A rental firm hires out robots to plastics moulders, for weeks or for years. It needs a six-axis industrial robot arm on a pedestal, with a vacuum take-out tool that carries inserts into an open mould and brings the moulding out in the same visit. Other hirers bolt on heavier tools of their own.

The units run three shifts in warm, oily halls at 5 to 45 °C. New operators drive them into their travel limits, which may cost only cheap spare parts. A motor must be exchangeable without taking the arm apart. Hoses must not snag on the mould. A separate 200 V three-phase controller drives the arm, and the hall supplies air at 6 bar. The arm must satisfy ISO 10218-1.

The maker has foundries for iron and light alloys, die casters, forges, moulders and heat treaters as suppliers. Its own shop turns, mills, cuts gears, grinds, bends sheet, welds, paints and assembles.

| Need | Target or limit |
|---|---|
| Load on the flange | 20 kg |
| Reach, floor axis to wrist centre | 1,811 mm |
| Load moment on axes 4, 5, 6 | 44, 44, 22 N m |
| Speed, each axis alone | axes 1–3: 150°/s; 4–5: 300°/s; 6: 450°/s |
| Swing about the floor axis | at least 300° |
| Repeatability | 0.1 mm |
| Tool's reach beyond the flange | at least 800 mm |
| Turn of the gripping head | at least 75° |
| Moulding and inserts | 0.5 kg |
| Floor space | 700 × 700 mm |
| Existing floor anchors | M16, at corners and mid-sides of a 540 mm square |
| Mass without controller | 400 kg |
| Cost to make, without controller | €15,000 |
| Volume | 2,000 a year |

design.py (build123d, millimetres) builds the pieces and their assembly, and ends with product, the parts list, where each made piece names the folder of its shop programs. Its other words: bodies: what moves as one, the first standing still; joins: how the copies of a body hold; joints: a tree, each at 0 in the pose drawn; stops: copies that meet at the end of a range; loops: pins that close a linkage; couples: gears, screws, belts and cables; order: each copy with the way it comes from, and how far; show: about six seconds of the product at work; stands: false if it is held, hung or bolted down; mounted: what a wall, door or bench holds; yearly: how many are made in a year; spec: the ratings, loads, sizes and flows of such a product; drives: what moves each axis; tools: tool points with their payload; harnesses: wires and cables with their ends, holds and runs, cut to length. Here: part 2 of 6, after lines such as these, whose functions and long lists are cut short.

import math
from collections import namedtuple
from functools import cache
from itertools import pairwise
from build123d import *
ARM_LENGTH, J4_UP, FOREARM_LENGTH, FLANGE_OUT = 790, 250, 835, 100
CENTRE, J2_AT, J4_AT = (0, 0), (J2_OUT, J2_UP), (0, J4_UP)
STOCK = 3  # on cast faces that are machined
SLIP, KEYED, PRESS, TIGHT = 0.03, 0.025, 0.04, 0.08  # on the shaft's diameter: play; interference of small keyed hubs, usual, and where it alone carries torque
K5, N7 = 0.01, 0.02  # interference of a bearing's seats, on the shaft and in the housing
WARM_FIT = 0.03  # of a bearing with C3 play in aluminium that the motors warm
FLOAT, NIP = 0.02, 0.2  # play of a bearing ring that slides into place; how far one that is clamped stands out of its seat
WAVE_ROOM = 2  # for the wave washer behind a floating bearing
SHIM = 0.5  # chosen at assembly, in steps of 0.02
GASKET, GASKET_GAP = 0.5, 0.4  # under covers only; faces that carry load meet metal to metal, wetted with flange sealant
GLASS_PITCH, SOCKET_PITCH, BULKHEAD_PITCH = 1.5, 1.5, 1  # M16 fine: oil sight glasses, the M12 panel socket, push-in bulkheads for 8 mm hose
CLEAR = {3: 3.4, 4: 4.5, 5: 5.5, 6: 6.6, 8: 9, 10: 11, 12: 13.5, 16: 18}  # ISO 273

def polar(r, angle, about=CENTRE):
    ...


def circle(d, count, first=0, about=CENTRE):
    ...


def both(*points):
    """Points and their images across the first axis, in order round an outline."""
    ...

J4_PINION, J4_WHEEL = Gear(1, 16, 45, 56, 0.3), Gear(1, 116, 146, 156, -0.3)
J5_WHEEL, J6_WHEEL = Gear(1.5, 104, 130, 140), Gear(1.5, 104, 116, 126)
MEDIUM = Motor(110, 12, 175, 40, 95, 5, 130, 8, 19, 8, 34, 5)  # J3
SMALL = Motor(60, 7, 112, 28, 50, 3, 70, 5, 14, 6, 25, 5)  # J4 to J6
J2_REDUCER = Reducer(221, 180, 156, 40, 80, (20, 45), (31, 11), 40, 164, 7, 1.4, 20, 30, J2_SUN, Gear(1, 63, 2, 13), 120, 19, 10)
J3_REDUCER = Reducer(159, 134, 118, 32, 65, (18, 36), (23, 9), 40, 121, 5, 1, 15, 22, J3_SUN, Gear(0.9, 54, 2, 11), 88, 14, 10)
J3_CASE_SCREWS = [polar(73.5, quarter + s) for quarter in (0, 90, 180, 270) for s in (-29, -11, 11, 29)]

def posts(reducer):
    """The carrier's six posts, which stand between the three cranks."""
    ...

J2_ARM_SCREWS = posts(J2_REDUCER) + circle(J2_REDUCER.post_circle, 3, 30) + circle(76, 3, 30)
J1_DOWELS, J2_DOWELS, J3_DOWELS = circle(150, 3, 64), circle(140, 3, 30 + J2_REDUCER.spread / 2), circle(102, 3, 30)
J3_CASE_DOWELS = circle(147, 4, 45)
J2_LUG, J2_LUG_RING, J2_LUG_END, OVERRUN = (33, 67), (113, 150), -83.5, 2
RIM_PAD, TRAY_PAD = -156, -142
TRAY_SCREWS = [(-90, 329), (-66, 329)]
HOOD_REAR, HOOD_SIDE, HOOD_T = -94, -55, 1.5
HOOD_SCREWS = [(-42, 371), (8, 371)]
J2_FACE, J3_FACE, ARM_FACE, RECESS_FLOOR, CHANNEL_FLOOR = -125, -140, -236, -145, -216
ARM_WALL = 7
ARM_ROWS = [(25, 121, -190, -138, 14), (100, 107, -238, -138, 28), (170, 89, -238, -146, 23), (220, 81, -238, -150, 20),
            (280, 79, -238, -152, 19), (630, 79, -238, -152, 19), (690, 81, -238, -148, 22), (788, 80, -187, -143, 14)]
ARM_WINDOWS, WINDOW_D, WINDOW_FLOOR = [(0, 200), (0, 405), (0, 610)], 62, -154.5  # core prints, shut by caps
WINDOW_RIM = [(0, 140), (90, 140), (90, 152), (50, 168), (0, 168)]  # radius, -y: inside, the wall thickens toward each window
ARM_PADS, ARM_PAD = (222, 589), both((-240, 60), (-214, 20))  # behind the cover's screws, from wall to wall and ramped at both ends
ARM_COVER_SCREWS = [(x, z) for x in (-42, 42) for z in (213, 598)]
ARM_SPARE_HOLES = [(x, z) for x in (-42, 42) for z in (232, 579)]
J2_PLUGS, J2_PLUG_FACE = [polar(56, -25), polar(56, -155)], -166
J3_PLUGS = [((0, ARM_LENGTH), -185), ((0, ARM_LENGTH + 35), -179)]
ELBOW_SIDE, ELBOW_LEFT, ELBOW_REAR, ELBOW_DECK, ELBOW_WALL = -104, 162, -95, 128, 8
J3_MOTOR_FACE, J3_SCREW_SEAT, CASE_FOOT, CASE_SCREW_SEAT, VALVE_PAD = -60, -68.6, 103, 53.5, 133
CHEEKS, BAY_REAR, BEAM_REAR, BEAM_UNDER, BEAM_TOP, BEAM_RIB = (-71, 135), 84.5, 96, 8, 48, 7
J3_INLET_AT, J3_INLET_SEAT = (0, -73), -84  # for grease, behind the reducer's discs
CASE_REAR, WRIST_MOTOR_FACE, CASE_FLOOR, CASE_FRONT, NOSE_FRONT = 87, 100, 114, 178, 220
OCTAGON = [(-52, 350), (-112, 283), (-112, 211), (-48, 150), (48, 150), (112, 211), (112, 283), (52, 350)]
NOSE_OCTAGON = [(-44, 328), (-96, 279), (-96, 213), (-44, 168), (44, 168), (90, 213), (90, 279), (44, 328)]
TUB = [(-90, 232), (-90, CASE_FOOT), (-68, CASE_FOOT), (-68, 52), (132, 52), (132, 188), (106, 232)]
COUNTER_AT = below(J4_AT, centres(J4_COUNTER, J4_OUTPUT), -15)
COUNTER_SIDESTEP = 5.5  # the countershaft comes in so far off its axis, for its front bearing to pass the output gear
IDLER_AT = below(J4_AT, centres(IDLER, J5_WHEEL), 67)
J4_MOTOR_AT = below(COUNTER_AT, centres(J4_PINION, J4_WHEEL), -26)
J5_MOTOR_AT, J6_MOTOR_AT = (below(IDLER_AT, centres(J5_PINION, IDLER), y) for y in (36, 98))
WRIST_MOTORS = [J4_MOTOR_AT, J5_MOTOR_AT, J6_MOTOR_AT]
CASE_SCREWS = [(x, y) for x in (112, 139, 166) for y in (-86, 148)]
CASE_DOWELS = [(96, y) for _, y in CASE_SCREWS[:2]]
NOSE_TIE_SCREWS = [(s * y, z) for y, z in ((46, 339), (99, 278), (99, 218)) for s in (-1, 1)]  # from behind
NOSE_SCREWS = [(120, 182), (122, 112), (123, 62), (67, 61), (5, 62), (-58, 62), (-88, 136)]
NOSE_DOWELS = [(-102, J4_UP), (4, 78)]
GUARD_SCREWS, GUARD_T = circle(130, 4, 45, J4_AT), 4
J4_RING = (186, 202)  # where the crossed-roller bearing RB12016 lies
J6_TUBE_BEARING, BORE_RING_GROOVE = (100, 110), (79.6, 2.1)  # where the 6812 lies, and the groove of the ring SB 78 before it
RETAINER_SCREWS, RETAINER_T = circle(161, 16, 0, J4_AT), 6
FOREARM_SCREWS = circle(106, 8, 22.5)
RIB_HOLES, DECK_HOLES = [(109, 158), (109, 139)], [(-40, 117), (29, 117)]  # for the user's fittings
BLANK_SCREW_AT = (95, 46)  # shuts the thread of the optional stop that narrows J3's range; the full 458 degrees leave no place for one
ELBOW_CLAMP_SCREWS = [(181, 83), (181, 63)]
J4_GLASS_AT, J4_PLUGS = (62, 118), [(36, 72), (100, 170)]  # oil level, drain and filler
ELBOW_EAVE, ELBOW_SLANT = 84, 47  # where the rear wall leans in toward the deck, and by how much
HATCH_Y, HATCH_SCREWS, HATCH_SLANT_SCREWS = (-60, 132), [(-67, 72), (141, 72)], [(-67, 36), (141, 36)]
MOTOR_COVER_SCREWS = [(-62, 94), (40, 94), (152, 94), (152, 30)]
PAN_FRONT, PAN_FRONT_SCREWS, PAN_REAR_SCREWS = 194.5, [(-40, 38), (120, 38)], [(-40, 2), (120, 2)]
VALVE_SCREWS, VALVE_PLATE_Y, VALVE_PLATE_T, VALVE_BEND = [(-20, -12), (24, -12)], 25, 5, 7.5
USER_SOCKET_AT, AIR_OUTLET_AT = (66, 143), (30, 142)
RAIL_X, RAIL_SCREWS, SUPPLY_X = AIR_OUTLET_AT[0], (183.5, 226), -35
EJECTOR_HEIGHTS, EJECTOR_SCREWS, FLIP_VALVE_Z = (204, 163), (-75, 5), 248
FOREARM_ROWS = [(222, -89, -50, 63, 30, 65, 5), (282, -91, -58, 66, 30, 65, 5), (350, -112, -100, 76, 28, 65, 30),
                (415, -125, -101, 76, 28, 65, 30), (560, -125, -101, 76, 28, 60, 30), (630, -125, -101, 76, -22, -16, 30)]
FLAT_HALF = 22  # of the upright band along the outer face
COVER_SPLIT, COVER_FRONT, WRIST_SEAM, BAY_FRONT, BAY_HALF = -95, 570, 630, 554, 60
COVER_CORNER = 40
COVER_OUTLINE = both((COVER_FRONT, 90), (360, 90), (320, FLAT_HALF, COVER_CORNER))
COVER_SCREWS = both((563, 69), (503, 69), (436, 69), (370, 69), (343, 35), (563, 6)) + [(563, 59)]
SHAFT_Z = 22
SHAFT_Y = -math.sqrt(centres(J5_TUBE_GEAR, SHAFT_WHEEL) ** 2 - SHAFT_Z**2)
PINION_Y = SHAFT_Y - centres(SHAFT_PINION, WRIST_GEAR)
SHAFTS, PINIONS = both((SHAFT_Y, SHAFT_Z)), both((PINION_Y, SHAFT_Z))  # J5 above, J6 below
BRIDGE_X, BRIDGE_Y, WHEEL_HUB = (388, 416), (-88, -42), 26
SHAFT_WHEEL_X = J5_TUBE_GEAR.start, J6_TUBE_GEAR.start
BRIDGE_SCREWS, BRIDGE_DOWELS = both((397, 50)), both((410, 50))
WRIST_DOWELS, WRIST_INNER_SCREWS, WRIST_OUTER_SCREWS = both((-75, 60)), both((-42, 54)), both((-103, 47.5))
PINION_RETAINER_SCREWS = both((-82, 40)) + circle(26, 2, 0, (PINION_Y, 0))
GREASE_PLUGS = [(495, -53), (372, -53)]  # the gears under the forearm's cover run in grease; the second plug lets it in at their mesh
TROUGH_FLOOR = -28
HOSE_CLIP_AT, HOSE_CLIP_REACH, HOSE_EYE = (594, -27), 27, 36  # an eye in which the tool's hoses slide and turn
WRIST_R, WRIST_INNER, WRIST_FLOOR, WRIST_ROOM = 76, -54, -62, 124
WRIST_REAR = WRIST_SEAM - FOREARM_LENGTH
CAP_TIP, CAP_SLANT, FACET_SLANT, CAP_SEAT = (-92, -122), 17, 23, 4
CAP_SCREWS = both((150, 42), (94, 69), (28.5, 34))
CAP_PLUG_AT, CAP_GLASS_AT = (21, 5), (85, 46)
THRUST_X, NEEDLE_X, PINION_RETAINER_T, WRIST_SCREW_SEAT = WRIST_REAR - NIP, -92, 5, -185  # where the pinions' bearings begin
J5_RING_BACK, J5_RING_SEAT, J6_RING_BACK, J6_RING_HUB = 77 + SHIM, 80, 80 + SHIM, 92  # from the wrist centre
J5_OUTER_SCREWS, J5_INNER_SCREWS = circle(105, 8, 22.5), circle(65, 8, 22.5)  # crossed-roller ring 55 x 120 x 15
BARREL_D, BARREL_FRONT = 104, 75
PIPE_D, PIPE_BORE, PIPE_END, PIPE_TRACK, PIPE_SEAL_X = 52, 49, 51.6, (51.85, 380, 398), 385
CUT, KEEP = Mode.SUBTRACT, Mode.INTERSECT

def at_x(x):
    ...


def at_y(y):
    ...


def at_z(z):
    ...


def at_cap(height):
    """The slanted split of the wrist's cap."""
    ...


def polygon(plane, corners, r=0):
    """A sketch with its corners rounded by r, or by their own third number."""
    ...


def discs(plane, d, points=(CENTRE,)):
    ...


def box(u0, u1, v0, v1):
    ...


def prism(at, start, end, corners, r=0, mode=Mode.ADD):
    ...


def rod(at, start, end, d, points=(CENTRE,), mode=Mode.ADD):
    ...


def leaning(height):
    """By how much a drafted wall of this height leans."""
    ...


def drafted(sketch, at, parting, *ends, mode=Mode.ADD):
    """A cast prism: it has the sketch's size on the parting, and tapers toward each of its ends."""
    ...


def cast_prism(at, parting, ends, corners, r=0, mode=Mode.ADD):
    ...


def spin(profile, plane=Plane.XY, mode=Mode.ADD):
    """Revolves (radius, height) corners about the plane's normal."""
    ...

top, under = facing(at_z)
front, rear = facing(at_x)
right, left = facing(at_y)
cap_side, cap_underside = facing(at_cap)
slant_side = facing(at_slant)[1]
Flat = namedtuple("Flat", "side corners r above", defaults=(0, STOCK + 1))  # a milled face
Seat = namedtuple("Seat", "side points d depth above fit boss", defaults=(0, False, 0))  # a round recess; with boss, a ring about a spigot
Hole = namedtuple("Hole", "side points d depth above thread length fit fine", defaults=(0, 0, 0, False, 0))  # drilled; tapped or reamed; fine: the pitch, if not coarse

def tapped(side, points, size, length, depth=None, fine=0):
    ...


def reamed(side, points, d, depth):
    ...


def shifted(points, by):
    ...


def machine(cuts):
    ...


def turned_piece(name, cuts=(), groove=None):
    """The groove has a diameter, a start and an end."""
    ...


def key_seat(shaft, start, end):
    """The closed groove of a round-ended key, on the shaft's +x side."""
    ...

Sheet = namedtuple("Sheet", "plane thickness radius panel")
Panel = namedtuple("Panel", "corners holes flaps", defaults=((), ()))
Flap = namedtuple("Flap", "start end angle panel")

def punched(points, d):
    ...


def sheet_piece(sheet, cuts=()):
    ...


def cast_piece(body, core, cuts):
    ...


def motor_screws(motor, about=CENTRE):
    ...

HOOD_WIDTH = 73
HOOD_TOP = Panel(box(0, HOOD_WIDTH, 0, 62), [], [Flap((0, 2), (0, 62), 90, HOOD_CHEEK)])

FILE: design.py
HOOD_SLOPE = Panel(box(0, HOOD_WIDTH, 0, 77), [], [Flap((0, 77), (HOOD_WIDTH, 77), 74, HOOD_TOP)])
HOOD_EDGES = HOOD_SIDE + 2 * HOOD_T, HOOD_SIDE + 2 * HOOD_T + HOOD_WIDTH
CABLE_HOOD = Sheet(at_x(HOOD_REAR - HOOD_T), HOOD_T, HOOD_T, Panel(box(*HOOD_EDGES, 363, 472), punched(HOOD_SCREWS, CLEAR[5]), [
    Flap((HOOD_EDGES[0], 472), (HOOD_EDGES[1], 472), 16, HOOD_SLOPE)]))
HOOD_CURTAIN = Sheet(at_y(HOOD_SIDE + HOOD_T + 2), 2, 0, Panel([(-90, 386), (-86, 386), (-86, 462, 20), (-34, 462, 20), (-34, 386), (-18, 386), (-18, 486), (-86, 486), (-90, 470)]))
TRAY = Panel([(0, 0), (44, 0), (44, 56, 5), (0, 56, 5)], punched([(u, v) for u in (5, 39) for v in (22, 44)], 5))
CABLE_TRAY = Sheet(at_y(TRAY_PAD), 2, 3, Panel(box(-100, -56, 319, 349), punched(TRAY_SCREWS, CLEAR[6]), [Flap((-100, 349), (-56, 349), -62, TRAY)]))


def make_cable_hood():
    return sheet_piece(CABLE_HOOD)


def make_hood_curtain():
    return sheet_piece(HOOD_CURTAIN)


def make_cable_tray():
    return sheet_piece(CABLE_TRAY)


def make_j2_input_gear():
    return turned_piece("J2 input gear")


# ================================================================ lower arm
def arm_section(z, half, outer, inner, bevel, wall=0):
    half, outer, inner = half - wall, outer + wall, inner - wall
    side = [(half - 6, inner, 3), (half, -160, 0), (half - 1.5, outer + 1.3 * bevel, 8), (half - bevel, outer, 6)]
    return polygon(at_z(z), side + [(-x, y, r) for x, y, r in reversed(side)])


def arm_hub(z, r, face, rim, slope):
    """A round end of the arm, whose outer face falls toward the tip."""
    with BuildPart() as hub:
        spin([(0, -face), (r - 1, -face), (r, 161.5, 6), (r - 24, 205), (0, 205)], at_y(0).shift_origin((0, 0, z)))
        c, s = polar(1, slope)
        split(bisect_by=Plane((0, rim, z), z_dir=(0, c, s)), keep=Keep.TOP)
        fillet(hub.faces().filter_by(GeomType.PLANE).sort_by(Axis.Y)[0].edges(), 3)
    return hub.part


@cache
def lower_arm_body():
    with BuildPart() as arm:
        loft([arm_section(*row) for row in ARM_ROWS], ruled=True)
        add(arm_hub(0, 125, J2_FACE + 3, -186, 9))
        add(arm_hub(ARM_LENGTH, 82, J3_FACE + 3, -188, -11))
        # the recess for the J2 screws, with its grease bosses and ribs
        loft([polygon(at_y(y), [(-w + 8, z, 10), (-w, -w, w - 12), (w, -w, w - 12), (w - 8, z, 10)]) for y, w, z in ((RECESS_FLOOR - 2, 88, 70), (-245, 94, 73))], mode=CUT)
        prism(at_x, -84, 84, [(-207, 69), (-245, 69), (-245, 108)], mode=CUT)
        rod(at_y, RECESS_FLOOR, J2_PLUG_FACE - 2, 24, J2_PLUGS + [CENTRE])
        for angle in (-25, -155):
            prism(at_y, RECESS_FLOOR, J2_PLUG_FACE + 4, [polar(4, angle + s, end) for end, sides in ((CENTRE, (90, -90)), (polar(100, angle), (-90, 90))) for s in sides])
        prism(at_z, 60, 780, [(-21, CHANNEL_FLOOR, 8), (21, CHANNEL_FLOOR, 8), (28, -246), (-28, -246)], mode=CUT)  # cable channel
        with BuildSketch(at_y(-160)) as lug:  # J2's stop
            Circle(J2_LUG_RING[1])
            Circle(J2_LUG_RING[0], mode=CUT)
            Polygon(CENTRE, *(polar(200, angle) for angle in J2_LUG), align=None, mode=KEEP)
            fillet(lug.vertices(), 3)
        drafted(lug.sketch, at_y, -160, J2_LUG_END)
        with BuildPart():  # a ramp spreads its load over the hub's face
            spin([(J2_LUG_RING[0] + r, -J2_FACE - h) for r, h in ((-21, 2.5), (-4, 7), (0, 12), (2, 20), (5, 20), (5, 0), (-21, 0))], at_y(0))
            cast_prism(at_y, -160, [J2_LUG_END], [polar(60, J2_LUG[0]), *(polar(200, angle) for angle in J2_LUG), polar(60, J2_LUG[1])], mode=KEEP)
        loft([polygon(at_y(y), [(76, 694 + lean), (95 - lean, 700 + lean, 2), (95 - lean, 708 - lean, 2), (76, 716 - lean)])
              for y, lean in ((-172, 1), (-160, 0), (-155, 0.5))], ruled=True)  # nib on the front edge
        prism(at_y, -177, -150, box(-16, 16, ARM_LENGTH + 58, ARM_LENGTH + 80), 3)  # pad of the J3 zero mark
    return arm.part


@cache
def lower_arm_core():
    with BuildPart() as core:
        loft([arm_section(*row, ARM_WALL) for row in ARM_ROWS[1:-1]], ruled=True)
        prism(at_x, -56, 56, [(-169, 680), (-169, 772, 6), (-186, 772, 6), (-228, 690), (-228, 680)])  # on into the J3 hub, clear of its screws
        prism(at_z, 60, 780, [(-27, CHANNEL_FLOOR + ARM_WALL, 10), (27, CHANNEL_FLOOR + ARM_WALL, 10), (36, -246), (-36, -246)], mode=CUT)
        for z in ARM_PADS:
            prism(at_x, -80, 80, shifted(ARM_PAD, (0, z)), mode=CUT)
        for x, z in ARM_WINDOWS:
            window = at_y(0).shift_origin((x, 0, z))
            spin(WINDOW_RIM, window, CUT)
            spin([(0, 110), (27, 110), (29, 170), (0, 170)], window)
    return core.part


J3_AT = (0, ARM_LENGTH)
ARM_DOWELS = [(-x, z) for x, z in J2_DOWELS], shifted(J3_DOWELS, J3_AT)
ARM_VENTS = Hole(right(CHANNEL_FLOOR), ARM_WINDOWS, 8, ARM_WALL + 3)
LOWER_ARM_CUTS = [
    Seat(left(J2_FACE + 3), [CENTRE], J2_REDUCER.carrier, 3, fit=True),
    Seat(left(J2_FACE), [CENTRE], 22, 9),
    Hole(left(J2_FACE), J2_ARM_SCREWS, CLEAR[10], 23),
    reamed(left(J2_FACE), ARM_DOWELS[0], 10, 12),
    Seat(left(J3_FACE + 3), [J3_AT], J3_REDUCER.carrier, 3, fit=True),
    Seat(left(J3_FACE), [J3_AT], 22, 6),
    tapped(left(J3_FACE), shifted(posts(J3_REDUCER), J3_AT), 10, 19),
    reamed(left(J3_FACE), ARM_DOWELS[1], 8, 12),
    Seat(left(WINDOW_FLOOR), ARM_WINDOWS, WINDOW_D, 0, 10),
    Flat(right(ARM_FACE), box(-100, 100, 80, 710)),
    tapped(right(ARM_FACE), ARM_COVER_SCREWS, 8, 13),
    tapped(right(ARM_FACE), ARM_SPARE_HOLES, 6, 10),
    Seat(right(RECESS_FLOOR), J2_ARM_SCREWS, 19, 0, STOCK),
    Seat(right(J2_PLUG_FACE), J2_PLUGS, 18, 0, STOCK),
    tapped(right(J2_PLUG_FACE), J2_PLUGS, 8, 13, 42),
    *[cut for at, y in J3_PLUGS for cut in (Seat(right(y), [at], 18, 0, 10), tapped(right(y), [at], 8, 13, 41))],
]


def make_lower_arm():
    return cast_piece(lower_arm_body(), lower_arm_core(), [ARM_VENTS, *LOWER_ARM_CUTS])


HAT_Z, HAT_HALF, HAT_SLOPE, HAT_WALL, HAT_T = (168, 644), 20, 60, 20, 2
HAT_LENGTH = HAT_Z[1] - HAT_Z[0]
HAT_RISE = 3 * HAT_T * (1 - polar(1, HAT_SLOPE)[0]) + polar(HAT_WALL, HAT_SLOPE)[1]
HAT_BRIM_X = HAT_HALF + 3 * HAT_T * polar(1, HAT_SLOPE)[1] + polar(HAT_WALL, HAT_SLOPE)[0]


def hat_side(start, end):
    holes = [(abs(z - start[1]), x - HAT_BRIM_X, d) for points, d in ((ARM_COVER_SCREWS, 8.5), (ARM_SPARE_HOLES, 6.6)) for x, z in points if x > 0]
    brim = Panel([(0, 0), (HAT_LENGTH, 0), (HAT_LENGTH, 19, 6), (0, 19, 6)], holes)
    return Flap(start, end, -HAT_SLOPE, Panel(box(0, HAT_LENGTH, 0, HAT_WALL), [], [Flap((0, HAT_WALL), (HAT_LENGTH, HAT_WALL), HAT_SLOPE, brim)]))


HAT_EDGE = [(34, 98, 4), (34, 154, 3), (17, 163), (17, HAT_Z[0]), (HAT_HALF, HAT_Z[0]), (HAT_HALF, HAT_Z[1]), (17, HAT_Z[1]), (17, 649), (34, 658, 3), (34, 712, 4)]
ARM_TIES = [(19, 127), (19, 150), (11, 257), (11, 554), (19, 662), (19, 686)]
ARM_COVER = Sheet(at_y(ARM_FACE - HAT_RISE), HAT_T, HAT_T, Panel(
    HAT_EDGE + [(-c[0], *c[1:]) for c in reversed(HAT_EDGE)],
    punched([(s * x, z) for x, z in ARM_TIES for s in (-1, 1)], 5) + punched([(x, z) for x in (-27, -18, 18, 27) for z in (106, 704)], 3),
    [hat_side((-HAT_HALF, HAT_Z[0]), (-HAT_HALF, HAT_Z[1])), hat_side((HAT_HALF, HAT_Z[1]), (HAT_HALF, HAT_Z[0]))]))


def make_arm_cover():
    return sheet_piece(ARM_COVER)


def make_j3_input_gear():
    return turned_piece("J3 input gear")


# ================================================================ elbow
def beam_pockets():
    """The triangles that zigzag ribs leave in the beam's underside."""
    x, step = (BEAM_REAR + ELBOW_WALL, 170), (CHEEKS[1] - J3_MOTOR_FACE) / 4
    return [[(x[k % 2], y - step + BEAM_RIB), (x[k % 2], y + step - BEAM_RIB), (x[1 - k % 2], y)] for k, y in enumerate(J3_MOTOR_FACE + step * n for n in (1, 2, 3))]


@cache
def elbow_housing_body():
    """It is parted on the beam's top."""
    side, far, back = ELBOW_SIDE - 4.5, ELBOW_LEFT + 3.5, ELBOW_REAR - STOCK
    lean = math.tan(math.radians(ELBOW_SLANT))
    ridge, eave = ELBOW_REAR + (ELBOW_DECK - ELBOW_EAVE) * lean, ELBOW_EAVE - 5 / lean
    with BuildPart() as housing:
        prism(at_y, side - 1, far + 1, [(ELBOW_REAR - 5, -5), (-40, -40), (112, -40, 10), (192, BEAM_TOP), (190.5, CASE_FOOT + STOCK), (BAY_REAR, CASE_FOOT + STOCK),
                                        (BAY_REAR - 0.5, ELBOW_DECK), (ridge, ELBOW_DECK, 8), (ELBOW_REAR - 5, eave)])
        prism(at_x, back - 5, 80, [(side - 1, 77), (-80, ELBOW_DECK), (side - 1, ELBOW_DECK)], mode=CUT)
        loft([polygon(at_z(z), box(x, end, y, 26 - y)) for z, x, end, y in ((86, 30, 84, -103), (142, 80, 82.5, -101.5))], ruled=True)  # gusset up to the gear case
        rod(at_y, side - 1, J3_MOTOR_FACE + 6, 172)
        cast_prism(at_z, BEAM_TOP, [-90, 150], box(back, 200, side, far), mode=KEEP)
        cast_prism(at_z, 150, [BEAM_TOP], box(BAY_REAR - 1, 210, CHEEKS[0] - 2, CHEEKS[1] + 2), 6, CUT)  # the gear case's bay
        near = J3_MOTOR_FACE + 1.5
        cast_prism(at_z, -90, [BEAM_TOP], [(back + 8, near), (BEAM_REAR + 3, near, 18), (BEAM_REAR + 3, 190), (back + 8, 190)], 8, CUT)  # open below, for the J3 motor
        with BuildPart(mode=CUT):  # under the beam, which is haunched into the near cheek
            cast_prism(at_z, -90, [BEAM_UNDER], box(BEAM_REAR - 8, 210, CHEEKS[0] - 2, 190), 10)
            prism(at_x, 80, 210, [(-80, -36), (-14, BEAM_UNDER), (-80, BEAM_UNDER)], mode=CUT)
        for pocket in beam_pockets():
            cast_prism(at_z, -20, [BEAM_TOP - ELBOW_WALL], pocket, 5, CUT)
        for y, z in PAN_FRONT_SCREWS:
            cast_prism(at_z, BEAM_TOP, [z - 9], box(168, PAN_FRONT + 2.5, y - 9, y + 9), 3)
        with BuildPart():
            for x, z in DECK_HOLES:
                prism(at_y, -92, -70, [(x - 10.5, 100), (x + 10.5, 100), (x + 9.5, z + 9.5, 9), (x - 9.5, z + 9.5, 9)])
            cast_prism(at_z, 100, [ELBOW_DECK], box(-60, 60, -90, -60), mode=KEEP)
        cast_prism(at_z, ELBOW_DECK - 2, [VALVE_PAD + 2], box(-36, 40, -30, 30), 6)
    return housing.part


@cache
def elbow_housing_core():
    back, roof = ELBOW_REAR + ELBOW_WALL + 1, ELBOW_DECK - 7
    with BuildPart() as core:
        prism(at_y, -80, 170, [(back, 40), (100, 40), (100, roof), (-45, roof, 6), (back + 1, 82, 6)])
        cast_prism(at_z, BEAM_TOP, [ELBOW_DECK], box(-100, 80, CHEEKS[0], ELBOW_LEFT - ELBOW_WALL + 1), 8, KEEP)
        cast_prism(at_z, BEAM_TOP, [roof], box(60, BEAM_REAR, -64, CHEEKS[1] - 4))
        cast_prism(at_z, BEAM_TOP, [roof], box(-110, -40, *HATCH_Y))  # the wrist's motors come out here
        prism(at_y, ELBOW_LEFT - 20, 180, [(-84, BEAM_TOP), (79, BEAM_TOP), (78, 64, 8), (52, 85, 12), (-52, 85, 12), (-83, 62, 8)])  # and the J3 motor here
        spin([(0, 56.5), (85, 58, 3), (87, 80), (0, 80)], at_y(0), CUT)
        spin([(0, 50), (43.5, 50), (44, 79), (63, 79, 3), (64, 125), (0, 125)], at_y(0))
    return core.part


J3_MOTOR_SEAT = Seat(left(J3_MOTOR_FACE), [CENTRE], 150, 0, 6)
HATCH_HOLES = tapped(slant_side(0), HATCH_SLANT_SCREWS, 5, ELBOW_WALL + 2)
MOTOR_COVER_FACE = Flat(left(ELBOW_LEFT), box(-105, 200, -20, 135), above=5)
ELBOW_HOUSING_CUTS = [
    # the side is faced round a raised pad, which runs from the reducer to the blanking screw
    Flat(right(ELBOW_SIDE), [(-111, -100), (82, -100), (82, 10), (73, 45), (46, 69), (46, 120), (-111, 120)], 11, 5),
    Flat(right(ELBOW_SIDE), [(20, -100), (206, -100), (206, 142), (20, 142), (20, 68), (100, 68), (113, 54), (113, 36), (60, -18), (20, -18)], 11, 5),
    Seat(right(ELBOW_SIDE), [BLANK_SCREW_AT], 26, 0, 5),
    Seat(right(ELBOW_SIDE), [CENTRE], J3_REDUCER.spigot, 27.5, fit=True),
    Seat(right(-76.5), [CENTRE], J3_REDUCER.carrier + 1.5, 4.5),
    Seat(right(-72), [CENTRE], MEDIUM.pilot, 18, fit=True),
    Hole(right(ELBOW_SIDE), J3_CASE_SCREWS, CLEAR[6], 40),
    reamed(right(ELBOW_SIDE), J3_CASE_DOWELS, 6, 12),
    tapped(right(ELBOW_SIDE), [BLANK_SCREW_AT], 12, 21, 25),
    tapped(right(ELBOW_SIDE), ELBOW_CLAMP_SCREWS, 6, 12),
    Seat(right(-88), DECK_HOLES, 13, 0, STOCK),
    tapped(right(-88), DECK_HOLES, 6, 9),
    J3_MOTOR_SEAT,
    Seat(left(J3_SCREW_SEAT), J3_CASE_SCREWS, 18, 0, 14),
    tapped(left(J3_MOTOR_FACE), motor_screws(MEDIUM), 8, 12, 14),
    Flat(top(CASE_FOOT), box(86.5, 215, -125, 185)),
    Hole(top(CASE_FOOT), CASE_SCREWS, CLEAR[10], CASE_FOOT - CASE_SCREW_SEAT + 1),
    reamed(top(CASE_FOOT), CASE_DOWELS, 8, 12),
    Flat(top(VALVE_PAD), box(-46, 50, -40, 40), 11),
    tapped(top(VALVE_PAD), VALVE_SCREWS, 6, 14),
    Seat(top(ELBOW_DECK - 1), [USER_SOCKET_AT, AIR_OUTLET_AT], 24, 0, 2),
    tapped(top(ELBOW_DECK - 1), [USER_SOCKET_AT], 16, 10, 13, fine=SOCKET_PITCH),
    tapped(top(ELBOW_DECK - 1), [AIR_OUTLET_AT], 16, 10, 13, fine=BULKHEAD_PITCH),
    Seat(under(CASE_SCREW_SEAT), CASE_SCREWS, 19, 0, 100),
    Seat(under(J3_INLET_SEAT), [J3_INLET_AT], 13, 0, STOCK),
    tapped(under(J3_INLET_SEAT), [J3_INLET_AT], 6, 9, 26),
    MOTOR_COVER_FACE,
    tapped(left(ELBOW_LEFT), MOTOR_COVER_SCREWS, 5, 10),
    Flat(rear(ELBOW_REAR), box(-115, 175, -20, 95)),
    tapped(rear(ELBOW_REAR), HATCH_SCREWS + PAN_REAR_SCREWS, 5, 13),
    Seat(front(PAN_FRONT), PAN_FRONT_SCREWS, 30, 0, STOCK),
    tapped(front(PAN_FRONT), PAN_FRONT_SCREWS, 5, 11),
]


def make_elbow_housing():
    return cast_piece(elbow_housing_body(), elbow_housing_core(), [*ELBOW_HOUSING_CUTS, HATCH_HOLES])


PAN_X, PAN_Y, PAN_FLOOR, PAN_T = (ELBOW_REAR + 1.5, PAN_FRONT - 1.5), (-56, ELBOW_LEFT - 1.5), -66, 1.5
PAN_LONG, PAN_WIDE, PAN_BENT, PAN_SKIRT = PAN_X[1] - PAN_X[0], PAN_Y[1] - PAN_Y[0] - 3, PAN_FLOOR + 2 * PAN_T, 98
MOTOR_COVER = Sheet(at_z(PAN_FLOOR), PAN_T, PAN_T, Panel(
    [(PAN_X[0], PAN_Y[0]), (PAN_X[1] - 3 - PAN_SKIRT, PAN_Y[0]), (PAN_X[1] - 3 - PAN_SKIRT, PAN_Y[0] - 3), (PAN_X[1] - 3, PAN_Y[0] - 3), (PAN_X[1] - 3, PAN_Y[0]),
     (PAN_X[1], PAN_Y[0]), (PAN_X[1], PAN_Y[1] - 3), (PAN_X[1] - 3, PAN_Y[1] - 3), (PAN_X[1] - 3, PAN_Y[1]),
     (PAN_X[0] + 3, PAN_Y[1]), (PAN_X[0] + 3, PAN_Y[1] - 3), (PAN_X[0], PAN_Y[1] - 3)], [], [
        Flap((PAN_X[0], PAN_Y[0]), (PAN_X[0], PAN_Y[1] - 3), 90, Panel([(0, 0), (PAN_WIDE, 0), (PAN_WIDE, 75, 5), (0, 75, 5)], [(y - PAN_Y[0], z - PAN_BENT, 6) for y, z in PAN_REAR_SCREWS])),
        Flap((PAN_X[1], PAN_Y[1] - 3), (PAN_X[1], PAN_Y[0]), 90, Panel([(0, 0), (PAN_WIDE, 0), (PAN_WIDE, 113, 5), (166, 113, 5), (166, 30, 20), (76, 30, 20), (76, 113, 5), (0, 113, 5)],
                                                                       [(PAN_Y[1] - 3 - y, z - PAN_BENT, 6) for y, z in PAN_FRONT_SCREWS])),
        Flap((PAN_X[0] + 3, PAN_Y[1]), (PAN_X[1] - 3, PAN_Y[1]), 90, Panel([(0, 0), (PAN_LONG - 6, 0), (PAN_LONG - 6, 165, 6), (20, 165, 6), (0, 146, 6)],
                                                                           punched(shifted(MOTOR_COVER_SCREWS, (-PAN_X[0] - 3, -PAN_BENT)), CLEAR[5]))),
        Flap((PAN_X[1] - 3, PAN_Y[0] - 3), (PAN_X[1] - 3 - PAN_SKIRT, PAN_Y[0] - 3), 90, Panel([(0, 0), (PAN_SKIRT, 0), (PAN_SKIRT, 22, 4), (PAN_SKIRT - 20, 22), (4, 96, 4), (0, 96)]))]))


def make_motor_cover():
    return sheet_piece(MOTOR_COVER)


HATCH_EDGE, HATCH_WIDE, HATCH_BENT = -78, 230, ELBOW_EAVE - PAN_T * math.tan(math.radians(ELBOW_SLANT / 2))
HATCH_FLAP = Panel([(0, 0), (HATCH_WIDE, 0), (HATCH_WIDE, 59, 5), (0, 59, 5)], punched(shifted(HATCH_SLANT_SCREWS, (-HATCH_EDGE, HATCH_BENT - ELBOW_EAVE)), 6))
MOTOR_HATCH = Sheet(at_x(ELBOW_REAR - PAN_T), PAN_T, PAN_T, Panel(
    [(HATCH_EDGE, 55, 5), (HATCH_EDGE + HATCH_WIDE, 55, 5), (HATCH_EDGE + HATCH_WIDE, HATCH_BENT), (HATCH_EDGE, HATCH_BENT)], punched(HATCH_SCREWS, 6),
    [Flap((HATCH_EDGE, HATCH_BENT), (HATCH_EDGE + HATCH_WIDE, HATCH_BENT), ELBOW_SLANT, HATCH_FLAP)]))


def make_motor_hatch():
    return sheet_piece(MOTOR_HATCH)


CLAMP_SHELF = Panel([(0, 0), (44, 0), (44, 44, 5), (0, 44, 5)], punched([(u, v) for u in (5, 39) for v in (12, 32)], 5))
ELBOW_CLAMP = Sheet(at_y(ELBOW_SIDE), 2, 2, Panel([(172, 54, 4), (190, 54, 6), (206, 84), (206, 128), (198, 128, 4), (172, 92, 6)], punched(ELBOW_CLAMP_SCREWS, CLEAR[6]),
                                                  [Flap((206, 128), (206, 84), -90, CLAMP_SHELF)]))


def make_elbow_clamp():
    return sheet_piece(ELBOW_CLAMP)

GEAR_ROOM = [(*J4_AT, 184), (*COUNTER_AT, 130), (*IDLER_AT, 106), (*J4_MOTOR_AT, 36), (*J5_MOTOR_AT, 48), (*J6_MOTOR_AT, 48)]


def gear_room(x):
    """The oil room round the wrist's gear trains."""
    with BuildSketch(at_x(x)) as room:
        for y, z, d in GEAR_ROOM:
            with Locations((y, z)):
                Circle(d / 2)
    return room.sketch


def octagon(share):
    return [(share * y, J4_UP + share * (z - J4_UP)) for y, z in OCTAGON]


@cache
def gear_case_body():
    """It is parted on its joint face."""
    back, face, sole = CASE_REAR - STOCK, CASE_FRONT + STOCK, CASE_FOOT - STOCK - 1
    with BuildPart() as case:
        cast_prism(at_x, face, [back], OCTAGON, 6)
        cast_prism(at_x, face, [WRIST_MOTOR_FACE - STOCK], TUB, 4)
        cast_prism(at_x, face, [CASE_REAR], box(-89, 131, 121, 162), 4)
        cast_prism(at_x, face, [98], [(-80, sole), (-106, sole), (-112, 124, 4), (-112, 225), (-80, 225)])  # the flank, down to the foot
        cast_prism(at_x, face, [CASE_REAR], [(-62, sole), (-104, sole), (-104, 113), (-91, 128), (-62, 128)])
        cast_prism(at_x, face, [CASE_REAR], box(124, 163, sole, 134), 4)
        cast_prism(at_y, -105, [-117.5], box(101, 117, 130, 167), 4)
    return case.part


@cache
def gear_case_core():
    face, axis = CASE_FRONT + STOCK, at_x(0).shift_origin((0, *J4_AT))
    with BuildPart() as core:
        drafted(gear_room(face), at_x, face, CASE_FLOOR)
        spin([(55, CASE_FLOOR + 1), (56, 104, 3), (86, 104, 3), (88, CASE_FLOOR + 1)], axis)
        drafted(discs(at_x(100), 50, [COUNTER_AT]), at_x, 100, CASE_FLOOR, mode=CUT)
        spin([(0, 110), (50, 110), (49, CASE_FLOOR + STOCK), (0, CASE_FLOOR + STOCK)], axis, CUT)
        drafted(discs(at_x(120), 52, [J4_AT]), at_x, 120, CASE_REAR - 25)
        with BuildPart():  # the pocket in the flank, with its pad
            cast_prism(at_y, -120, [-91], box(124.5, 158.5, 132, 206), 8)
            cast_prism(at_y, -90, [-95], box(130, 154, 124, 152), 3, CUT)
    return core.part


BORE_RING_SEAT = Seat(rear(J6_TUBE_BEARING[1] + BORE_RING_GROOVE[1]), [J4_AT], BORE_RING_GROOVE[0], 0, BORE_RING_GROOVE[1])
GEAR_CASE_CUTS = [
    Flat(front(CASE_FRONT), box(-120, 168, 45, 358)),
    Seat(front(CASE_FLOOR + 0.5), [J4_AT], 104, 0, STOCK),
    Seat(front(CASE_FLOOR + 0.5), [J4_AT], 78 - WARM_FIT, CASE_FLOOR + 0.5 - J6_TUBE_BEARING[0], fit=True),
    Seat(front(J6_TUBE_BEARING[0]), [J4_AT], 69, 3),
    BORE_RING_SEAT,
    Seat(front(CASE_FLOOR), [COUNTER_AT], 32 + FLOAT, 9 + WAVE_ROOM, fit=True),
    reamed(front(CASE_FLOOR), [IDLER_AT], 12, 20),
    tapped(front(CASE_FRONT), NOSE_SCREWS, 5, 12),
    Hole(front(CASE_FRONT), NOSE_TIE_SCREWS, CLEAR[5], 50),
    reamed(front(CASE_FRONT), NOSE_DOWELS, 6, 10),
    Flat(rear(CASE_REAR), box(-120, 120, 145, 358)),
    Seat(rear(CASE_REAR), [J4_AT], 76, 3, fit=True),
    Seat(rear(90), [J4_AT], 72, 8, fit=True),
    Seat(rear(CASE_REAR), NOSE_TIE_SCREWS, 10, 25),
    Hole(rear(CASE_REAR + 25), NOSE_TIE_SCREWS, CLEAR[5], 20),
    tapped(rear(CASE_REAR), GUARD_SCREWS, 5, 10),
    Flat(rear(WRIST_MOTOR_FACE), box(-62, 134, 40, 121), 5, 14),
    Seat(rear(WRIST_MOTOR_FACE), WRIST_MOTORS, SMALL.pilot, SMALL.pilot_h + 1, fit=True),
    Seat(rear(104), WRIST_MOTORS[1:], 42, 11),
    Seat(rear(104), WRIST_MOTORS[:1], 28, 11),
    tapped(rear(WRIST_MOTOR_FACE), [p for at in WRIST_MOTORS for p in motor_screws(SMALL, at)], 5, 9.5, 10.5),  # blind: the oil room's cast floor lies behind them
    Flat(under(CASE_FOOT), box(70, 200, -125, -68)),
    Flat(under(CASE_FOOT), box(70, 200, 132, 175)),
    tapped(under(CASE_FOOT), CASE_SCREWS, 10, 21.5, 24),
    reamed(under(CASE_FOOT), CASE_DOWELS, 8, 10),
    tapped(right(-117.5), RIB_HOLES, 6, 10),
]


def make_gear_case():
    return cast_piece(gear_case_body(), gear_case_core(), GEAR_CASE_CUTS)


@cache
def gear_nose_body():
    """It is parted on its joint face."""
    back = CASE_FRONT - STOCK
    with BuildPart() as nose:
        loft([polygon(at_x(x), corners, 6) for x, corners in ((back, OCTAGON), (CASE_FRONT + 2, octagon(0.998)), (NOSE_FRONT, NOSE_OCTAGON))], ruled=True)
        cast_prism(at_x, back, [192.5], [(y, z + 1 if z == CASE_FOOT else z) for y, z in TUB], 4)
        cast_prism(at_x, back, [204], [(-100, 215), (-100, 124), (-88, CASE_FOOT + 2), (20, CASE_FOOT + 2), (30, 215)], 5)
    return nose.part


@cache
def gear_nose_core():
    with BuildPart() as core:
        spin([(0, 160), (82, 160), (81, 183), (72, 183), (71, 199), (66, 199), (65, 240), (0, 240)], at_x(0).shift_origin((0, *J4_AT)))
    return core.part


GEAR_NOSE_CUTS = [
    Flat(rear(CASE_FRONT), box(-120, 140, 45, 358)),
    Seat(rear(CASE_FRONT), [J4_AT], 174, 8 + NIP),
    Seat(rear(J4_RING[0] + NIP), [J4_AT], 150 - N7, 16 - NIP, fit=True),
    Seat(rear(J4_RING[1]), [J4_AT], 140, 19),
    Seat(rear(CASE_FRONT), [COUNTER_AT], 34 + 2 * COUNTER_SIDESTEP, 8 + NIP),
    Seat(rear(J4_RING[0] + NIP), [COUNTER_AT], 32 + FLOAT, 10 - NIP, fit=True),
    Seat(rear(196), [COUNTER_AT], 26, 2),
    tapped(rear(J4_RING[0] + NIP), RETAINER_SCREWS, 5, 11.2, 12.5),
    Hole(rear(CASE_FRONT), NOSE_SCREWS, CLEAR[5], 11),
    tapped(rear(CASE_FRONT), NOSE_TIE_SCREWS, 5, 10.5, 12),
    tapped(rear(CASE_FRONT), [J4_GLASS_AT], 16, 18, fine=GLASS_PITCH),
    tapped(rear(CASE_FRONT), J4_PLUGS, 8, 17),
    reamed(rear(CASE_FRONT), NOSE_DOWELS, 6, 8),
    Seat(front(NOSE_FRONT), [J4_AT], 145, 8, fit=True),
    Seat(front(188), NOSE_SCREWS, 10, 0, 33),
    Seat(front(191), [J4_GLASS_AT], 26, 0, 2),
    Seat(front(191), J4_PLUGS, 16, 0, 2),
]


def make_gear_nose():
    return cast_piece(gear_nose_body(), gear_nose_core(), GEAR_NOSE_CUTS)


REAR_GUARD = Sheet(at_x(CASE_REAR - GUARD_T), GUARD_T, 0, Panel([(*p, 8) for p in octagon(0.97)], [(*J4_AT, 62), *punched(GUARD_SCREWS, CLEAR[5])]))
J4_COUNTERSHAFT_CUTS = [key_seat(18, 140, 154)]
J4_WHEEL_CUTS = [Hole(under(J4_WHEEL.start), circle(74, 6, 30), 24, 11)]
TRANSFER_GEAR_HOLES = circle(114, 8)
J5_TRANSFER_GEAR_CUTS = [Hole(under(J5_WHEEL.start), TRANSFER_GEAR_HOLES, 24, 11)]
J6_TRANSFER_GEAR_CUTS = [Hole(under(J6_WHEEL.start), TRANSFER_GEAR_HOLES, 24, 11)]
J4_OUTPUT_GEAR_CUTS = [Seat(under(158), FOREARM_SCREWS, 11, 7), Hole(under(165), FOREARM_SCREWS, CLEAR[6], 32)]
COUNTER_WAY = math.degrees(math.atan2(COUNTER_AT[1] - J4_UP, COUNTER_AT[0])) % 360
# angle, radius and rounding of each corner; a notch lets the countershaft's bearing pass
RETAINER_RIM = sorted([(22.5 * k, 87, 40 if abs(22.5 * k - COUNTER_WAY) > 22.5 else 8) for k in range(16)] + [(COUNTER_WAY, 80, 20)])
J4_RETAINER = Sheet(at_x(J4_RING[0] - RETAINER_T), RETAINER_T, 0, Panel([(*polar(r, angle, J4_AT), corner) for angle, r, corner in RETAINER_RIM], [(*J4_AT, 141)]))
J4_RETAINER_CUTS = [Hole(rear(J4_RING[0] - RETAINER_T), RETAINER_SCREWS, CLEAR[5], RETAINER_T + 2)]
SNAP_GROOVE = (58.8, J6_TUBE_BEARING[0] - 1.6, J6_TUBE_BEARING[0])  # for a snap ring SW 60
IDLER_STUD_CUTS = [tapped(top(140.5), [CENTRE], 5, 12)]


def make_rear_guard():
    return sheet_piece(REAR_GUARD)


def make_j4_pinion():
    return turned_piece("J4 pinion")


def make_j5_pinion():
    return turned_piece("J5 pinion")


def make_j6_pinion():
    return turned_piece("J6 pinion")


def make_j4_countershaft():
    return turned_piece("J4 countershaft", J4_COUNTERSHAFT_CUTS)


def make_j4_wheel():
    return turned_piece("J4 wheel", J4_WHEEL_CUTS)


def make_j4_output_gear():
    return turned_piece("J4 output gear", J4_OUTPUT_GEAR_CUTS)


def make_j4_retainer():
    return sheet_piece(J4_RETAINER, J4_RETAINER_CUTS)


def make_j4_sleeve():
    return turned_piece("J4 sleeve")


def make_pipe_bush():
    return turned_piece("Pipe bush")


def make_idler_stud():
    return turned_piece("Idler stud", IDLER_STUD_CUTS)


def make_idler():
    return turned_piece("Idler")


def make_j5_transfer_gear():
    return turned_piece("J5 transfer gear", J5_TRANSFER_GEAR_CUTS)


def make_j6_transfer_gear():
    return turned_piece("J6 transfer gear", J6_TRANSFER_GEAR_CUTS, SNAP_GROOVE)


def make_j5_tube():
    return turned_piece("J5 tube")


def make_j6_tube():
    return turned_piece("J6 tube")


VALVE_FOOT_Y = VALVE_PLATE_Y - VALVE_BEND
VALVE_BENT_Z = VALVE_PAD + VALVE_PLATE_T + VALVE_BEND
VALVE_UNIT_SCREWS = [(x, z) for z in (*EJECTOR_HEIGHTS, FLIP_VALVE_Z) for x in EJECTOR_SCREWS]
SUPPLY_PORTS = [(SUPPLY_X, z) for z in (*EJECTOR_HEIGHTS, FLIP_VALVE_Z)]  # in the backs of the valves
JUNCTION_SCREWS = [(-8, 298), (62, 282)]
LEAD_TIE_AT, HOSE_TIE_AT = (-60, 300), (48, 247)
VALVE_PLATE = Sheet(at_y(VALVE_PLATE_Y + VALVE_PLATE_T), VALVE_PLATE_T, VALVE_BEND, Panel(
    [(-34, VALVE_BENT_Z), (38, VALVE_BENT_Z), (38, 165), (74, 165, 4), (74, 316, 3), (-97, 316, 3), (-97, 150, 3), (-34, 150)],
    punched(JUNCTION_SCREWS + [(RAIL_X, z) for z in RAIL_SCREWS], CLEAR[4]) + punched(SUPPLY_PORTS, 15)
    + punched(circle(16, 2, 0, LEAD_TIE_AT) + circle(20, 2, 75, HOSE_TIE_AT), 5),
    [Flap((38, VALVE_BENT_Z), (-34, VALVE_BENT_Z), 90, Panel([(0, 0), (72, 0), (72, 50, 4), (0, 50, 4)], [(38 - x, VALVE_FOOT_Y - y, CLEAR[6]) for x, y in VALVE_SCREWS]))]))
VALVE_PLATE_CUTS = [tapped(right(VALVE_PLATE_Y), VALVE_UNIT_SCREWS, 4, VALVE_PLATE_T + 2)]


def make_valve_plate():
    return sheet_piece(VALVE_PLATE, VALVE_PLATE_CUTS)


# ================================================================ forearm
def forearm_section(x, outer, shoulder, half, inner_shoulder, inner, crease, wall=0):
    """Its two upright bands are crowned for draft."""
    upper = [(outer + wall, FLAT_HALF - wall / 4, crease), (shoulder + wall / 2, half - wall, 5), (inner_shoulder - wall / 2, half - wall, 8), (inner - wall, 30 - wall / 2, 8)]
    corners = both(*upper)
    return polygon(at_x(x), [(outer + wall - leaning(FLAT_HALF), 0, 100), *corners[:4], (inner - wall + leaning(30), 0, 100), *corners[4:]])


@cache
def forearm_skin():
    first = (FOREARM_ROWS[0][0] - STOCK - 1, *FOREARM_ROWS[0][1:])
    with BuildPart() as skin:
        loft([forearm_section(*row) for row in (first, *FOREARM_ROWS[1:], (WRIST_SEAM + STOCK + 1, *FOREARM_ROWS[-1][1:]))], ruled=True)
    return skin.part


@cache
def forearm_body():
    """It is parted on the level of J4."""
    with BuildPart() as forearm:
        add(forearm_skin())
        cast_prism(at_z, 0, [-90, 90], box(FOREARM_ROWS[0][0] - STOCK, WRIST_SEAM + STOCK + 0.5, -140, 80), mode=KEEP)
        spin([(0, 196 - STOCK), (62.5, 196 - STOCK + leaning(62.5)), (62.5, 222), (0, 222)], at_x(0))
    return forearm.part


@cache
def forearm_room():
    """The bay, with its window and the recess of the cover."""
    with BuildPart() as room:
        loft([forearm_section(x, *row[1:], wall=8) for x, row in zip((230, 282, 350, 415, BAY_FRONT + 2), FOREARM_ROWS)], ruled=True)
        split(bisect_by=at_y(-81), keep=Keep.BOTTOM)
        cast_prism(at_z, 0, [-90, 90], box(231, BAY_FRONT + 1, -80.5, 80), mode=KEEP)
        cast_prism(at_z, 0, [-BAY_HALF, BAY_HALF], box(353.5, BAY_FRONT + 1, -110, -70))
        for s in (-1, 1):  # ledges for the bearing bridge
            cast_prism(at_z, s * 80, [s * 42], box(388, 420, BRIDGE_Y[1] - STOCK, -17), 4, CUT)
        with BuildPart():
            prism(at_y, COVER_SPLIT, -140, [(322.5, 0), (323, -FLAT_HALF, COVER_CORNER), (363, -90), (580, -90), (580, 90), (363, 90), (323, FLAT_HALF, COVER_CORNER)])
            cast_prism(at_z, 0, [-90, 90], box(300, COVER_FRONT - 1.5, -139, COVER_SPLIT - 1.5), mode=KEEP)
        rod(at_x, 165, 240, 80)
        rod(at_x, 540, 580, 46)
    return room.part


@cache
def forearm_trough():
    """The tool's hoses come out here."""
    with BuildPart() as trough:
        cast_prism(at_y, 70, [TROUGH_FLOOR], both((660, 66), (570, 66, 22)))
    return trough.part


@cache
def forearm_core():
    with BuildPart() as core:
        add([forearm_room(), forearm_trough()])
        cast_prism(at_x, 640, [607], both((SHAFT_Y + 17.5, 39.5), (PINION_Y - 17.5, 39.5)), 17)
    return core.part


SEAM_POCKET = both((SHAFT_Y + 20, 42), (PINION_Y - 20, 42))  # for the spur gears that drive the wrist
FOREARM_HOLES = [tapped(left(TROUGH_FLOOR), [HOSE_CLIP_AT], 4, 9), tapped(under(-WRIST_R), GREASE_PLUGS, 8, 11)]
FOREARM_CUTS = [
    Seat(rear(196), [CENTRE], 136, 0, STOCK),
    Seat(rear(196), [CENTRE], 188, 26, fit=True, boss=120 - SLIP),
    Seat(rear(196), [CENTRE], 90 - N7, 16.5, fit=True),
    Seat(rear(212.5), [CENTRE], 85, 20.5),
    tapped(rear(196), FOREARM_SCREWS, 6, 16),
    Flat(right(COVER_SPLIT), COVER_OUTLINE, above=32),
    *[Flat(right(BRIDGE_Y[1]), box(376, 428, s * 30, s * BAY_HALF), 8.5) for s in (-1, 1)],
    tapped(right(BRIDGE_Y[1]), BRIDGE_SCREWS, 8, 17),
    reamed(right(BRIDGE_Y[1]), BRIDGE_DOWELS, 6, 10),
    tapped(right(COVER_SPLIT), COVER_SCREWS, 4, 9),
    Flat(front(WRIST_SEAM), box(-135, -5, -85, 85), above=5),
    Flat(front(604), SEAM_POCKET, 20, 26),
    Flat(front(618), box(-89, -75, -47.5, 47.5), 5.5, 12),
    Seat(front(604), SHAFTS, 35 - N7, 10, fit=True),
    Seat(front(594), SHAFTS, 28, 9, fit=True),
    Seat(front(585), SHAFTS, 24, 32),
    reamed(front(WRIST_SEAM), WRIST_DOWELS, 8, 12),
    tapped(front(WRIST_SEAM), WRIST_INNER_SCREWS, 8, 23),
    Hole(front(WRIST_SEAM), WRIST_OUTER_SCREWS, CLEAR[6], 63),
    Seat(front(572), [CENTRE], PIPE_END + 0.1, 19, 1, fit=True),
]


def make_forearm():
    return cast_piece(forearm_body(), forearm_core(), FOREARM_CUTS + FOREARM_HOLES)


@cache
def forearm_cover_body():
    with BuildPart() as cover:
        add(forearm_skin())
        loft([polygon(at_y(y), both((569.5 - lean, 90), (360.5 + lean, 90), (320.5 + lean, FLAT_HALF, COVER_CORNER))) for y, lean in ((COVER_SPLIT + 2, 0), (-130, 1))], mode=KEEP)
    return cover.part


@cache
def forearm_cover_core():
    with BuildPart() as core:
        loft([polygon(at_x(x), both((-90, half + 1), (edge, half), (crown, FLAT_HALF - 2, 20))) for x, half, edge, crown in ((356, 58, -92, -92.5), (358, 58, -100, -108), (415, 59, -102, -120), (552, 59, -102, -120), (555, 59, -92, -92.5))],
             ruled=True)
    return core.part


COVER_SEAT = COVER_SPLIT - 5
FOREARM_COVER_CUTS = [
    Flat(left(COVER_SPLIT - GASKET_GAP), box(310, 580, -85, 85)),
    Hole(left(COVER_SPLIT), COVER_SCREWS, CLEAR[4], 6),
    *[Flat(left(y - 5.5), box(COVER_FRONT - 7, COVER_FRONT + 7, z - 5.7, z + 5.7), 2.6, 14) for y, z in WRIST_OUTER_SCREWS],  # over the wrist's screws
    Seat(right(COVER_SEAT), COVER_SCREWS, 9, 0, 26),
]


def make_forearm_cover():
    return cast_piece(forearm_cover_body(), forearm_cover_core(), FOREARM_COVER_CUTS)


COVER_GASKET = Sheet(at_y(COVER_SPLIT), GASKET, 0, Panel(both((569.5, 75.5), (353, 75.5), (321, FLAT_HALF, COVER_CORNER)),
                                                         [both((BAY_FRONT, BAY_HALF, 8), (354, BAY_HALF, 8)), *punched(COVER_SCREWS, CLEAR[4])]))
CAP_GASKET = Sheet(at_z(0), GASKET, 0, Panel(both((174.6, 75.5, 75), (80, 75.5), (0.6, FLAT_HALF, 25)), [(96.5, 0, 126), (27, 3, 22), *punched(CAP_SCREWS, CLEAR[4])]))


def make_cover_gasket():
    return sheet_piece(COVER_GASKET)


def make_cap_gasket():
    return sheet_piece(CAP_GASKET)


BRIDGE_HALF = 58
BEARING_BRIDGE_CUTS = [
    *[Seat(rear(BRIDGE_X[0]), [at], 32 - N7, x + WHEEL_HUB + 7 - BRIDGE_X[0], fit=True) for at, x in zip(SHAFTS, SHAFT_WHEEL_X)],
    Seat(rear(BRIDGE_X[0] + 7), SHAFTS, 28, 22),
    reamed(left(BRIDGE_Y[1]), BRIDGE_DOWELS, 6, 8),
    Hole(right(BRIDGE_Y[0]), BRIDGE_SCREWS, CLEAR[8], 47),
]


def make_bearing_bridge():
    with BuildPart() as bridge:
        prism(at_x, *BRIDGE_X, box(*BRIDGE_Y, -BRIDGE_HALF, BRIDGE_HALF))
        machine(BEARING_BRIDGE_CUTS)
    return bridge.part


def tube(d, wall, start, end):
    with BuildPart() as piece:
        spin(box(d / 2 - wall, d / 2, start, end))
    return piece.part


SHAFT_KEY = (12, 378, 394)
DRIVE_SHAFT_CUTS = [key_seat(*SHAFT_KEY)]


def make_guide_pipe():
    return turned_piece("Guide pipe")


def make_drive_shaft():
    return turned_piece("Drive shaft", DRIVE_SHAFT_CUTS)


def make_shaft_wheel():
    return turned_piece("Shaft wheel")


# ================================================================ wrist
@cache
def wrist_skin():
    """It is parted on the level of the J5 bearing's floor."""
    _, outer, shoulder, *_ = FOREARM_ROWS[-1]
    crest = WRIST_R + leaning(WRIST_FLOOR - shoulder)

    def profile(inner):
        return [(outer, FLAT_HALF, 30), (shoulder, WRIST_R, 5), (WRIST_FLOOR, crest), (inner, crest - leaning(inner - WRIST_FLOOR), 5)]

    with BuildPart() as skin:
        loft([polygon(at_x(x), both(*profile(y))) for x, y in ((WRIST_REAR - STOCK - 1, -22), (-182, -26), (-126, WRIST_INNER), (0, WRIST_INNER))], ruled=True)
        revolve(polygon(at_x(0), [(outer, 0), *profile(WRIST_INNER), (WRIST_INNER, 0)]), Axis.Y, 180)
        c, s = polar(1, FACET_SLANT)
        split(bisect_by=Plane((1, outer, 0), z_dir=(-s, c, 0)), keep=Keep.TOP)
    return skin.part


def cap_outline(grow):
    return both((190, 95), (108 - grow, 95), (-grow, FLAT_HALF, 25))


@cache
def wrist_body_body():
    with BuildPart() as wrist:
        add(wrist_skin())
        cast_prism(at_y, WRIST_FLOOR, [-130, 0], box(WRIST_REAR - STOCK, 90, -90, 90), mode=KEEP)
        loft([polygon(at_cap(height), cap_outline(grow)) for height, grow in ((2, -3), (50, 15))], mode=CUT)
    return wrist.part


@cache
def wrist_body_core():
    with BuildPart() as core:
        loft([polygon(at_x(x), both((-117, 20), (-96, 68), (y, 68 + leaning(y + 96))), 6) for x, y in ((-178, -40), (-130, -62), (-98, -62))], ruled=True)  # oil room
        cast_prism(at_y, PINION_Y, [-130, -30], box(-177, -99, -90, 90), mode=KEEP)
        for s in (-1, 1):
            cast_prism(at_y, -20, [-57], box(-190, -120, s * 35, s * 90), 4, CUT)
        rod(at_x, WRIST_REAR - 30, -172, 26, PINIONS)
        spin([(0, 30), (38, 30), (39, 65), (58, 65), (56, 140), (0, 140)], at_y(0))
        for s in (-1, 1):
            prism(at_x, -105, -20, box(-84, -67, s * 27, s * 46), 8)
    return core.part


WRIST_BODY_CUTS = [
    Flat(rear(WRIST_REAR), box(-135, -10, -85, 85)),
    Seat(rear(WRIST_REAR), PINIONS, 35 + FLOAT, 22 - NIP, fit=True),
    Seat(rear(THRUST_X + 22), PINIONS, 29.5, NEEDLE_X - THRUST_X - 24),
    Seat(rear(NEEDLE_X - 2), PINIONS, 28 - PRESS, 18, 1, fit=True),  # the needle bearing's drawn cup has its own lead-in
    Hole(rear(NEEDLE_X + 16), PINIONS, 22.5, 26),
    reamed(rear(WRIST_REAR), WRIST_DOWELS, 8, 10),
    Hole(rear(WRIST_REAR), WRIST_INNER_SCREWS, CLEAR[8], 21),
    tapped(rear(WRIST_REAR), WRIST_OUTER_SCREWS, 6, 18),
    tapped(rear(WRIST_REAR), PINION_RETAINER_SCREWS, 5, 13),
    *[Flat(left(y - 8), box(WRIST_SCREW_SEAT, -120, z - 11.5, z + 11.5), 4.5, 26) for y, z in WRIST_INNER_SCREWS],
    Flat(cap_side(0), cap_outline(0), above=6),
    tapped(cap_side(0), CAP_SCREWS, 4, 7.2, 9),
    Seat(cap_side(0), [(27, 3)], 22, 4),
    Seat(right(-72), [CENTRE], WRIST_ROOM, 0, 46),
    Seat(right(-72), [CENTRE], 120, 10, fit=True),
    Seat(right(WRIST_FLOOR), [CENTRE], 95, 9, fit=True),
    tapped(right(WRIST_FLOOR), J5_OUTER_SCREWS, 5, 10),
]


def make_wrist_body():
    return cast_piece(wrist_body_body(), wrist_body_core(), WRIST_BODY_CUTS)


@cache
def wrist_cap_body():
    with BuildPart() as cap:
        add(wrist_skin())
        loft([polygon(at_cap(height), cap_outline(grow)) for height, grow in ((-2, -0.5), (0.6, -0.6), (50, -28))], ruled=True, mode=KEEP)  # its edge is bevelled
    return cap.part


@cache
def wrist_cap_core():
    with BuildPart() as core:
        loft([polygon(at_cap(h), both((long, wide - 14), (long - 34, wide), (short + 14, wide), (short, wide - 8)), 8) for h, short, long, wide in ((-3, 36, 156, 51), (5, 40, 156, 42), (17, 84, 156, 30))], ruled=True)
        spin([(0, 60), (61.5, 60), (60.5, 93), (0, 93)], at_y(0))
        loft([discs(at_cap(height), d, [CAP_GLASS_AT]) for height, d in ((-2, 24), (20, 40))], mode=CUT)
    return core.part


WRIST_CAP_PORTS = [tapped(cap_underside(0), [CAP_PLUG_AT], 6, 11), tapped(cap_underside(0), [CAP_GLASS_AT], 16, 15, fine=GLASS_PITCH)]
WRIST_CAP_CUTS = [
    Flat(cap_underside(GASKET_GAP), box(-10, 190, -85, 85), above=10),
    Hole(cap_underside(0), CAP_SCREWS, CLEAR[4], 5),
    Seat(cap_side(CAP_SEAT), CAP_SCREWS, 8, 0, 24),
    Seat(cap_side(7), [CAP_PLUG_AT], 11, 0, 6),
    Seat(cap_side(10), [CAP_GLASS_AT], 26, 0, 16),
]


def make_wrist_cap():
    return cast_piece(wrist_cap_body(), wrist_cap_core(), WRIST_CAP_CUTS + WRIST_CAP_PORTS)


PINION_RETAINER = Sheet(at_x(THRUST_X - PINION_RETAINER_T), PINION_RETAINER_T, 0, Panel(
    both((-76, 46.5, 4.5), (-88, 46.5, 4.5), (-88, SHAFT_Z + 19.5), (PINION_Y - 19.5, SHAFT_Z + 19.5, 19.5)), punched(PINIONS, 29)))
PINION_RETAINER_CUTS = [Hole(front(THRUST_X), PINION_RETAINER_SCREWS, CLEAR[5], PINION_RETAINER_T + 2)]
J5_RING_SHIM = Sheet(at_z(J5_RING_BACK - SHIM), SHIM, 0, Panel([(*p, 20) for p in circle(79, 8, 22.5)], [(*CENTRE, 55), *punched(J5_INNER_SCREWS, CLEAR[5])]))


def make_pinion_retainer():
    return sheet_piece(PINION_RETAINER, PINION_RETAINER_CUTS)


def make_j5_ring_shim():
    return sheet_piece(J5_RING_SHIM)


def make_j5_sleeve():
    return turned_piece("J5 sleeve")


def make_wrist_gear():
    return turned_piece("Wrist gear")


@cache
def tilt_housing_body():
    """It is parted through both its axes."""
    r, face, end = BARREL_D / 2, BARREL_FRONT + STOCK, WRIST_FLOOR - STOCK
    with BuildPart() as housing:
        spin([(0, 4.5), (r, 4.5, 9), (r, face + 1), (0, face + 1)], at_x(0))
        cast_prism(at_z, 0, [-60, 60], box(6 - leaning(r), face, -60, 60), mode=KEEP)
        with BuildPart():  # the branch along J5
            spin([(0, 25), (37.5, 25, 6), (37.5, 48), (39.5, 50), (39.5, 1 - end), (0, 1 - end)], at_y(0))
            cast_prism(at_z, 0, [-60, 60], box(-60, 60, end, -25.7), mode=KEEP)
        with BuildPart():  # oil pocket's lobe
            prism(at_y, -24, 24, [(12, -40), (46, -78, 5), (75, -78), (75, -40)])
            cast_prism(at_z, -40, [-80], box(0, 74.3, -22.5, 22.5), 3, KEEP)
    return housing.part
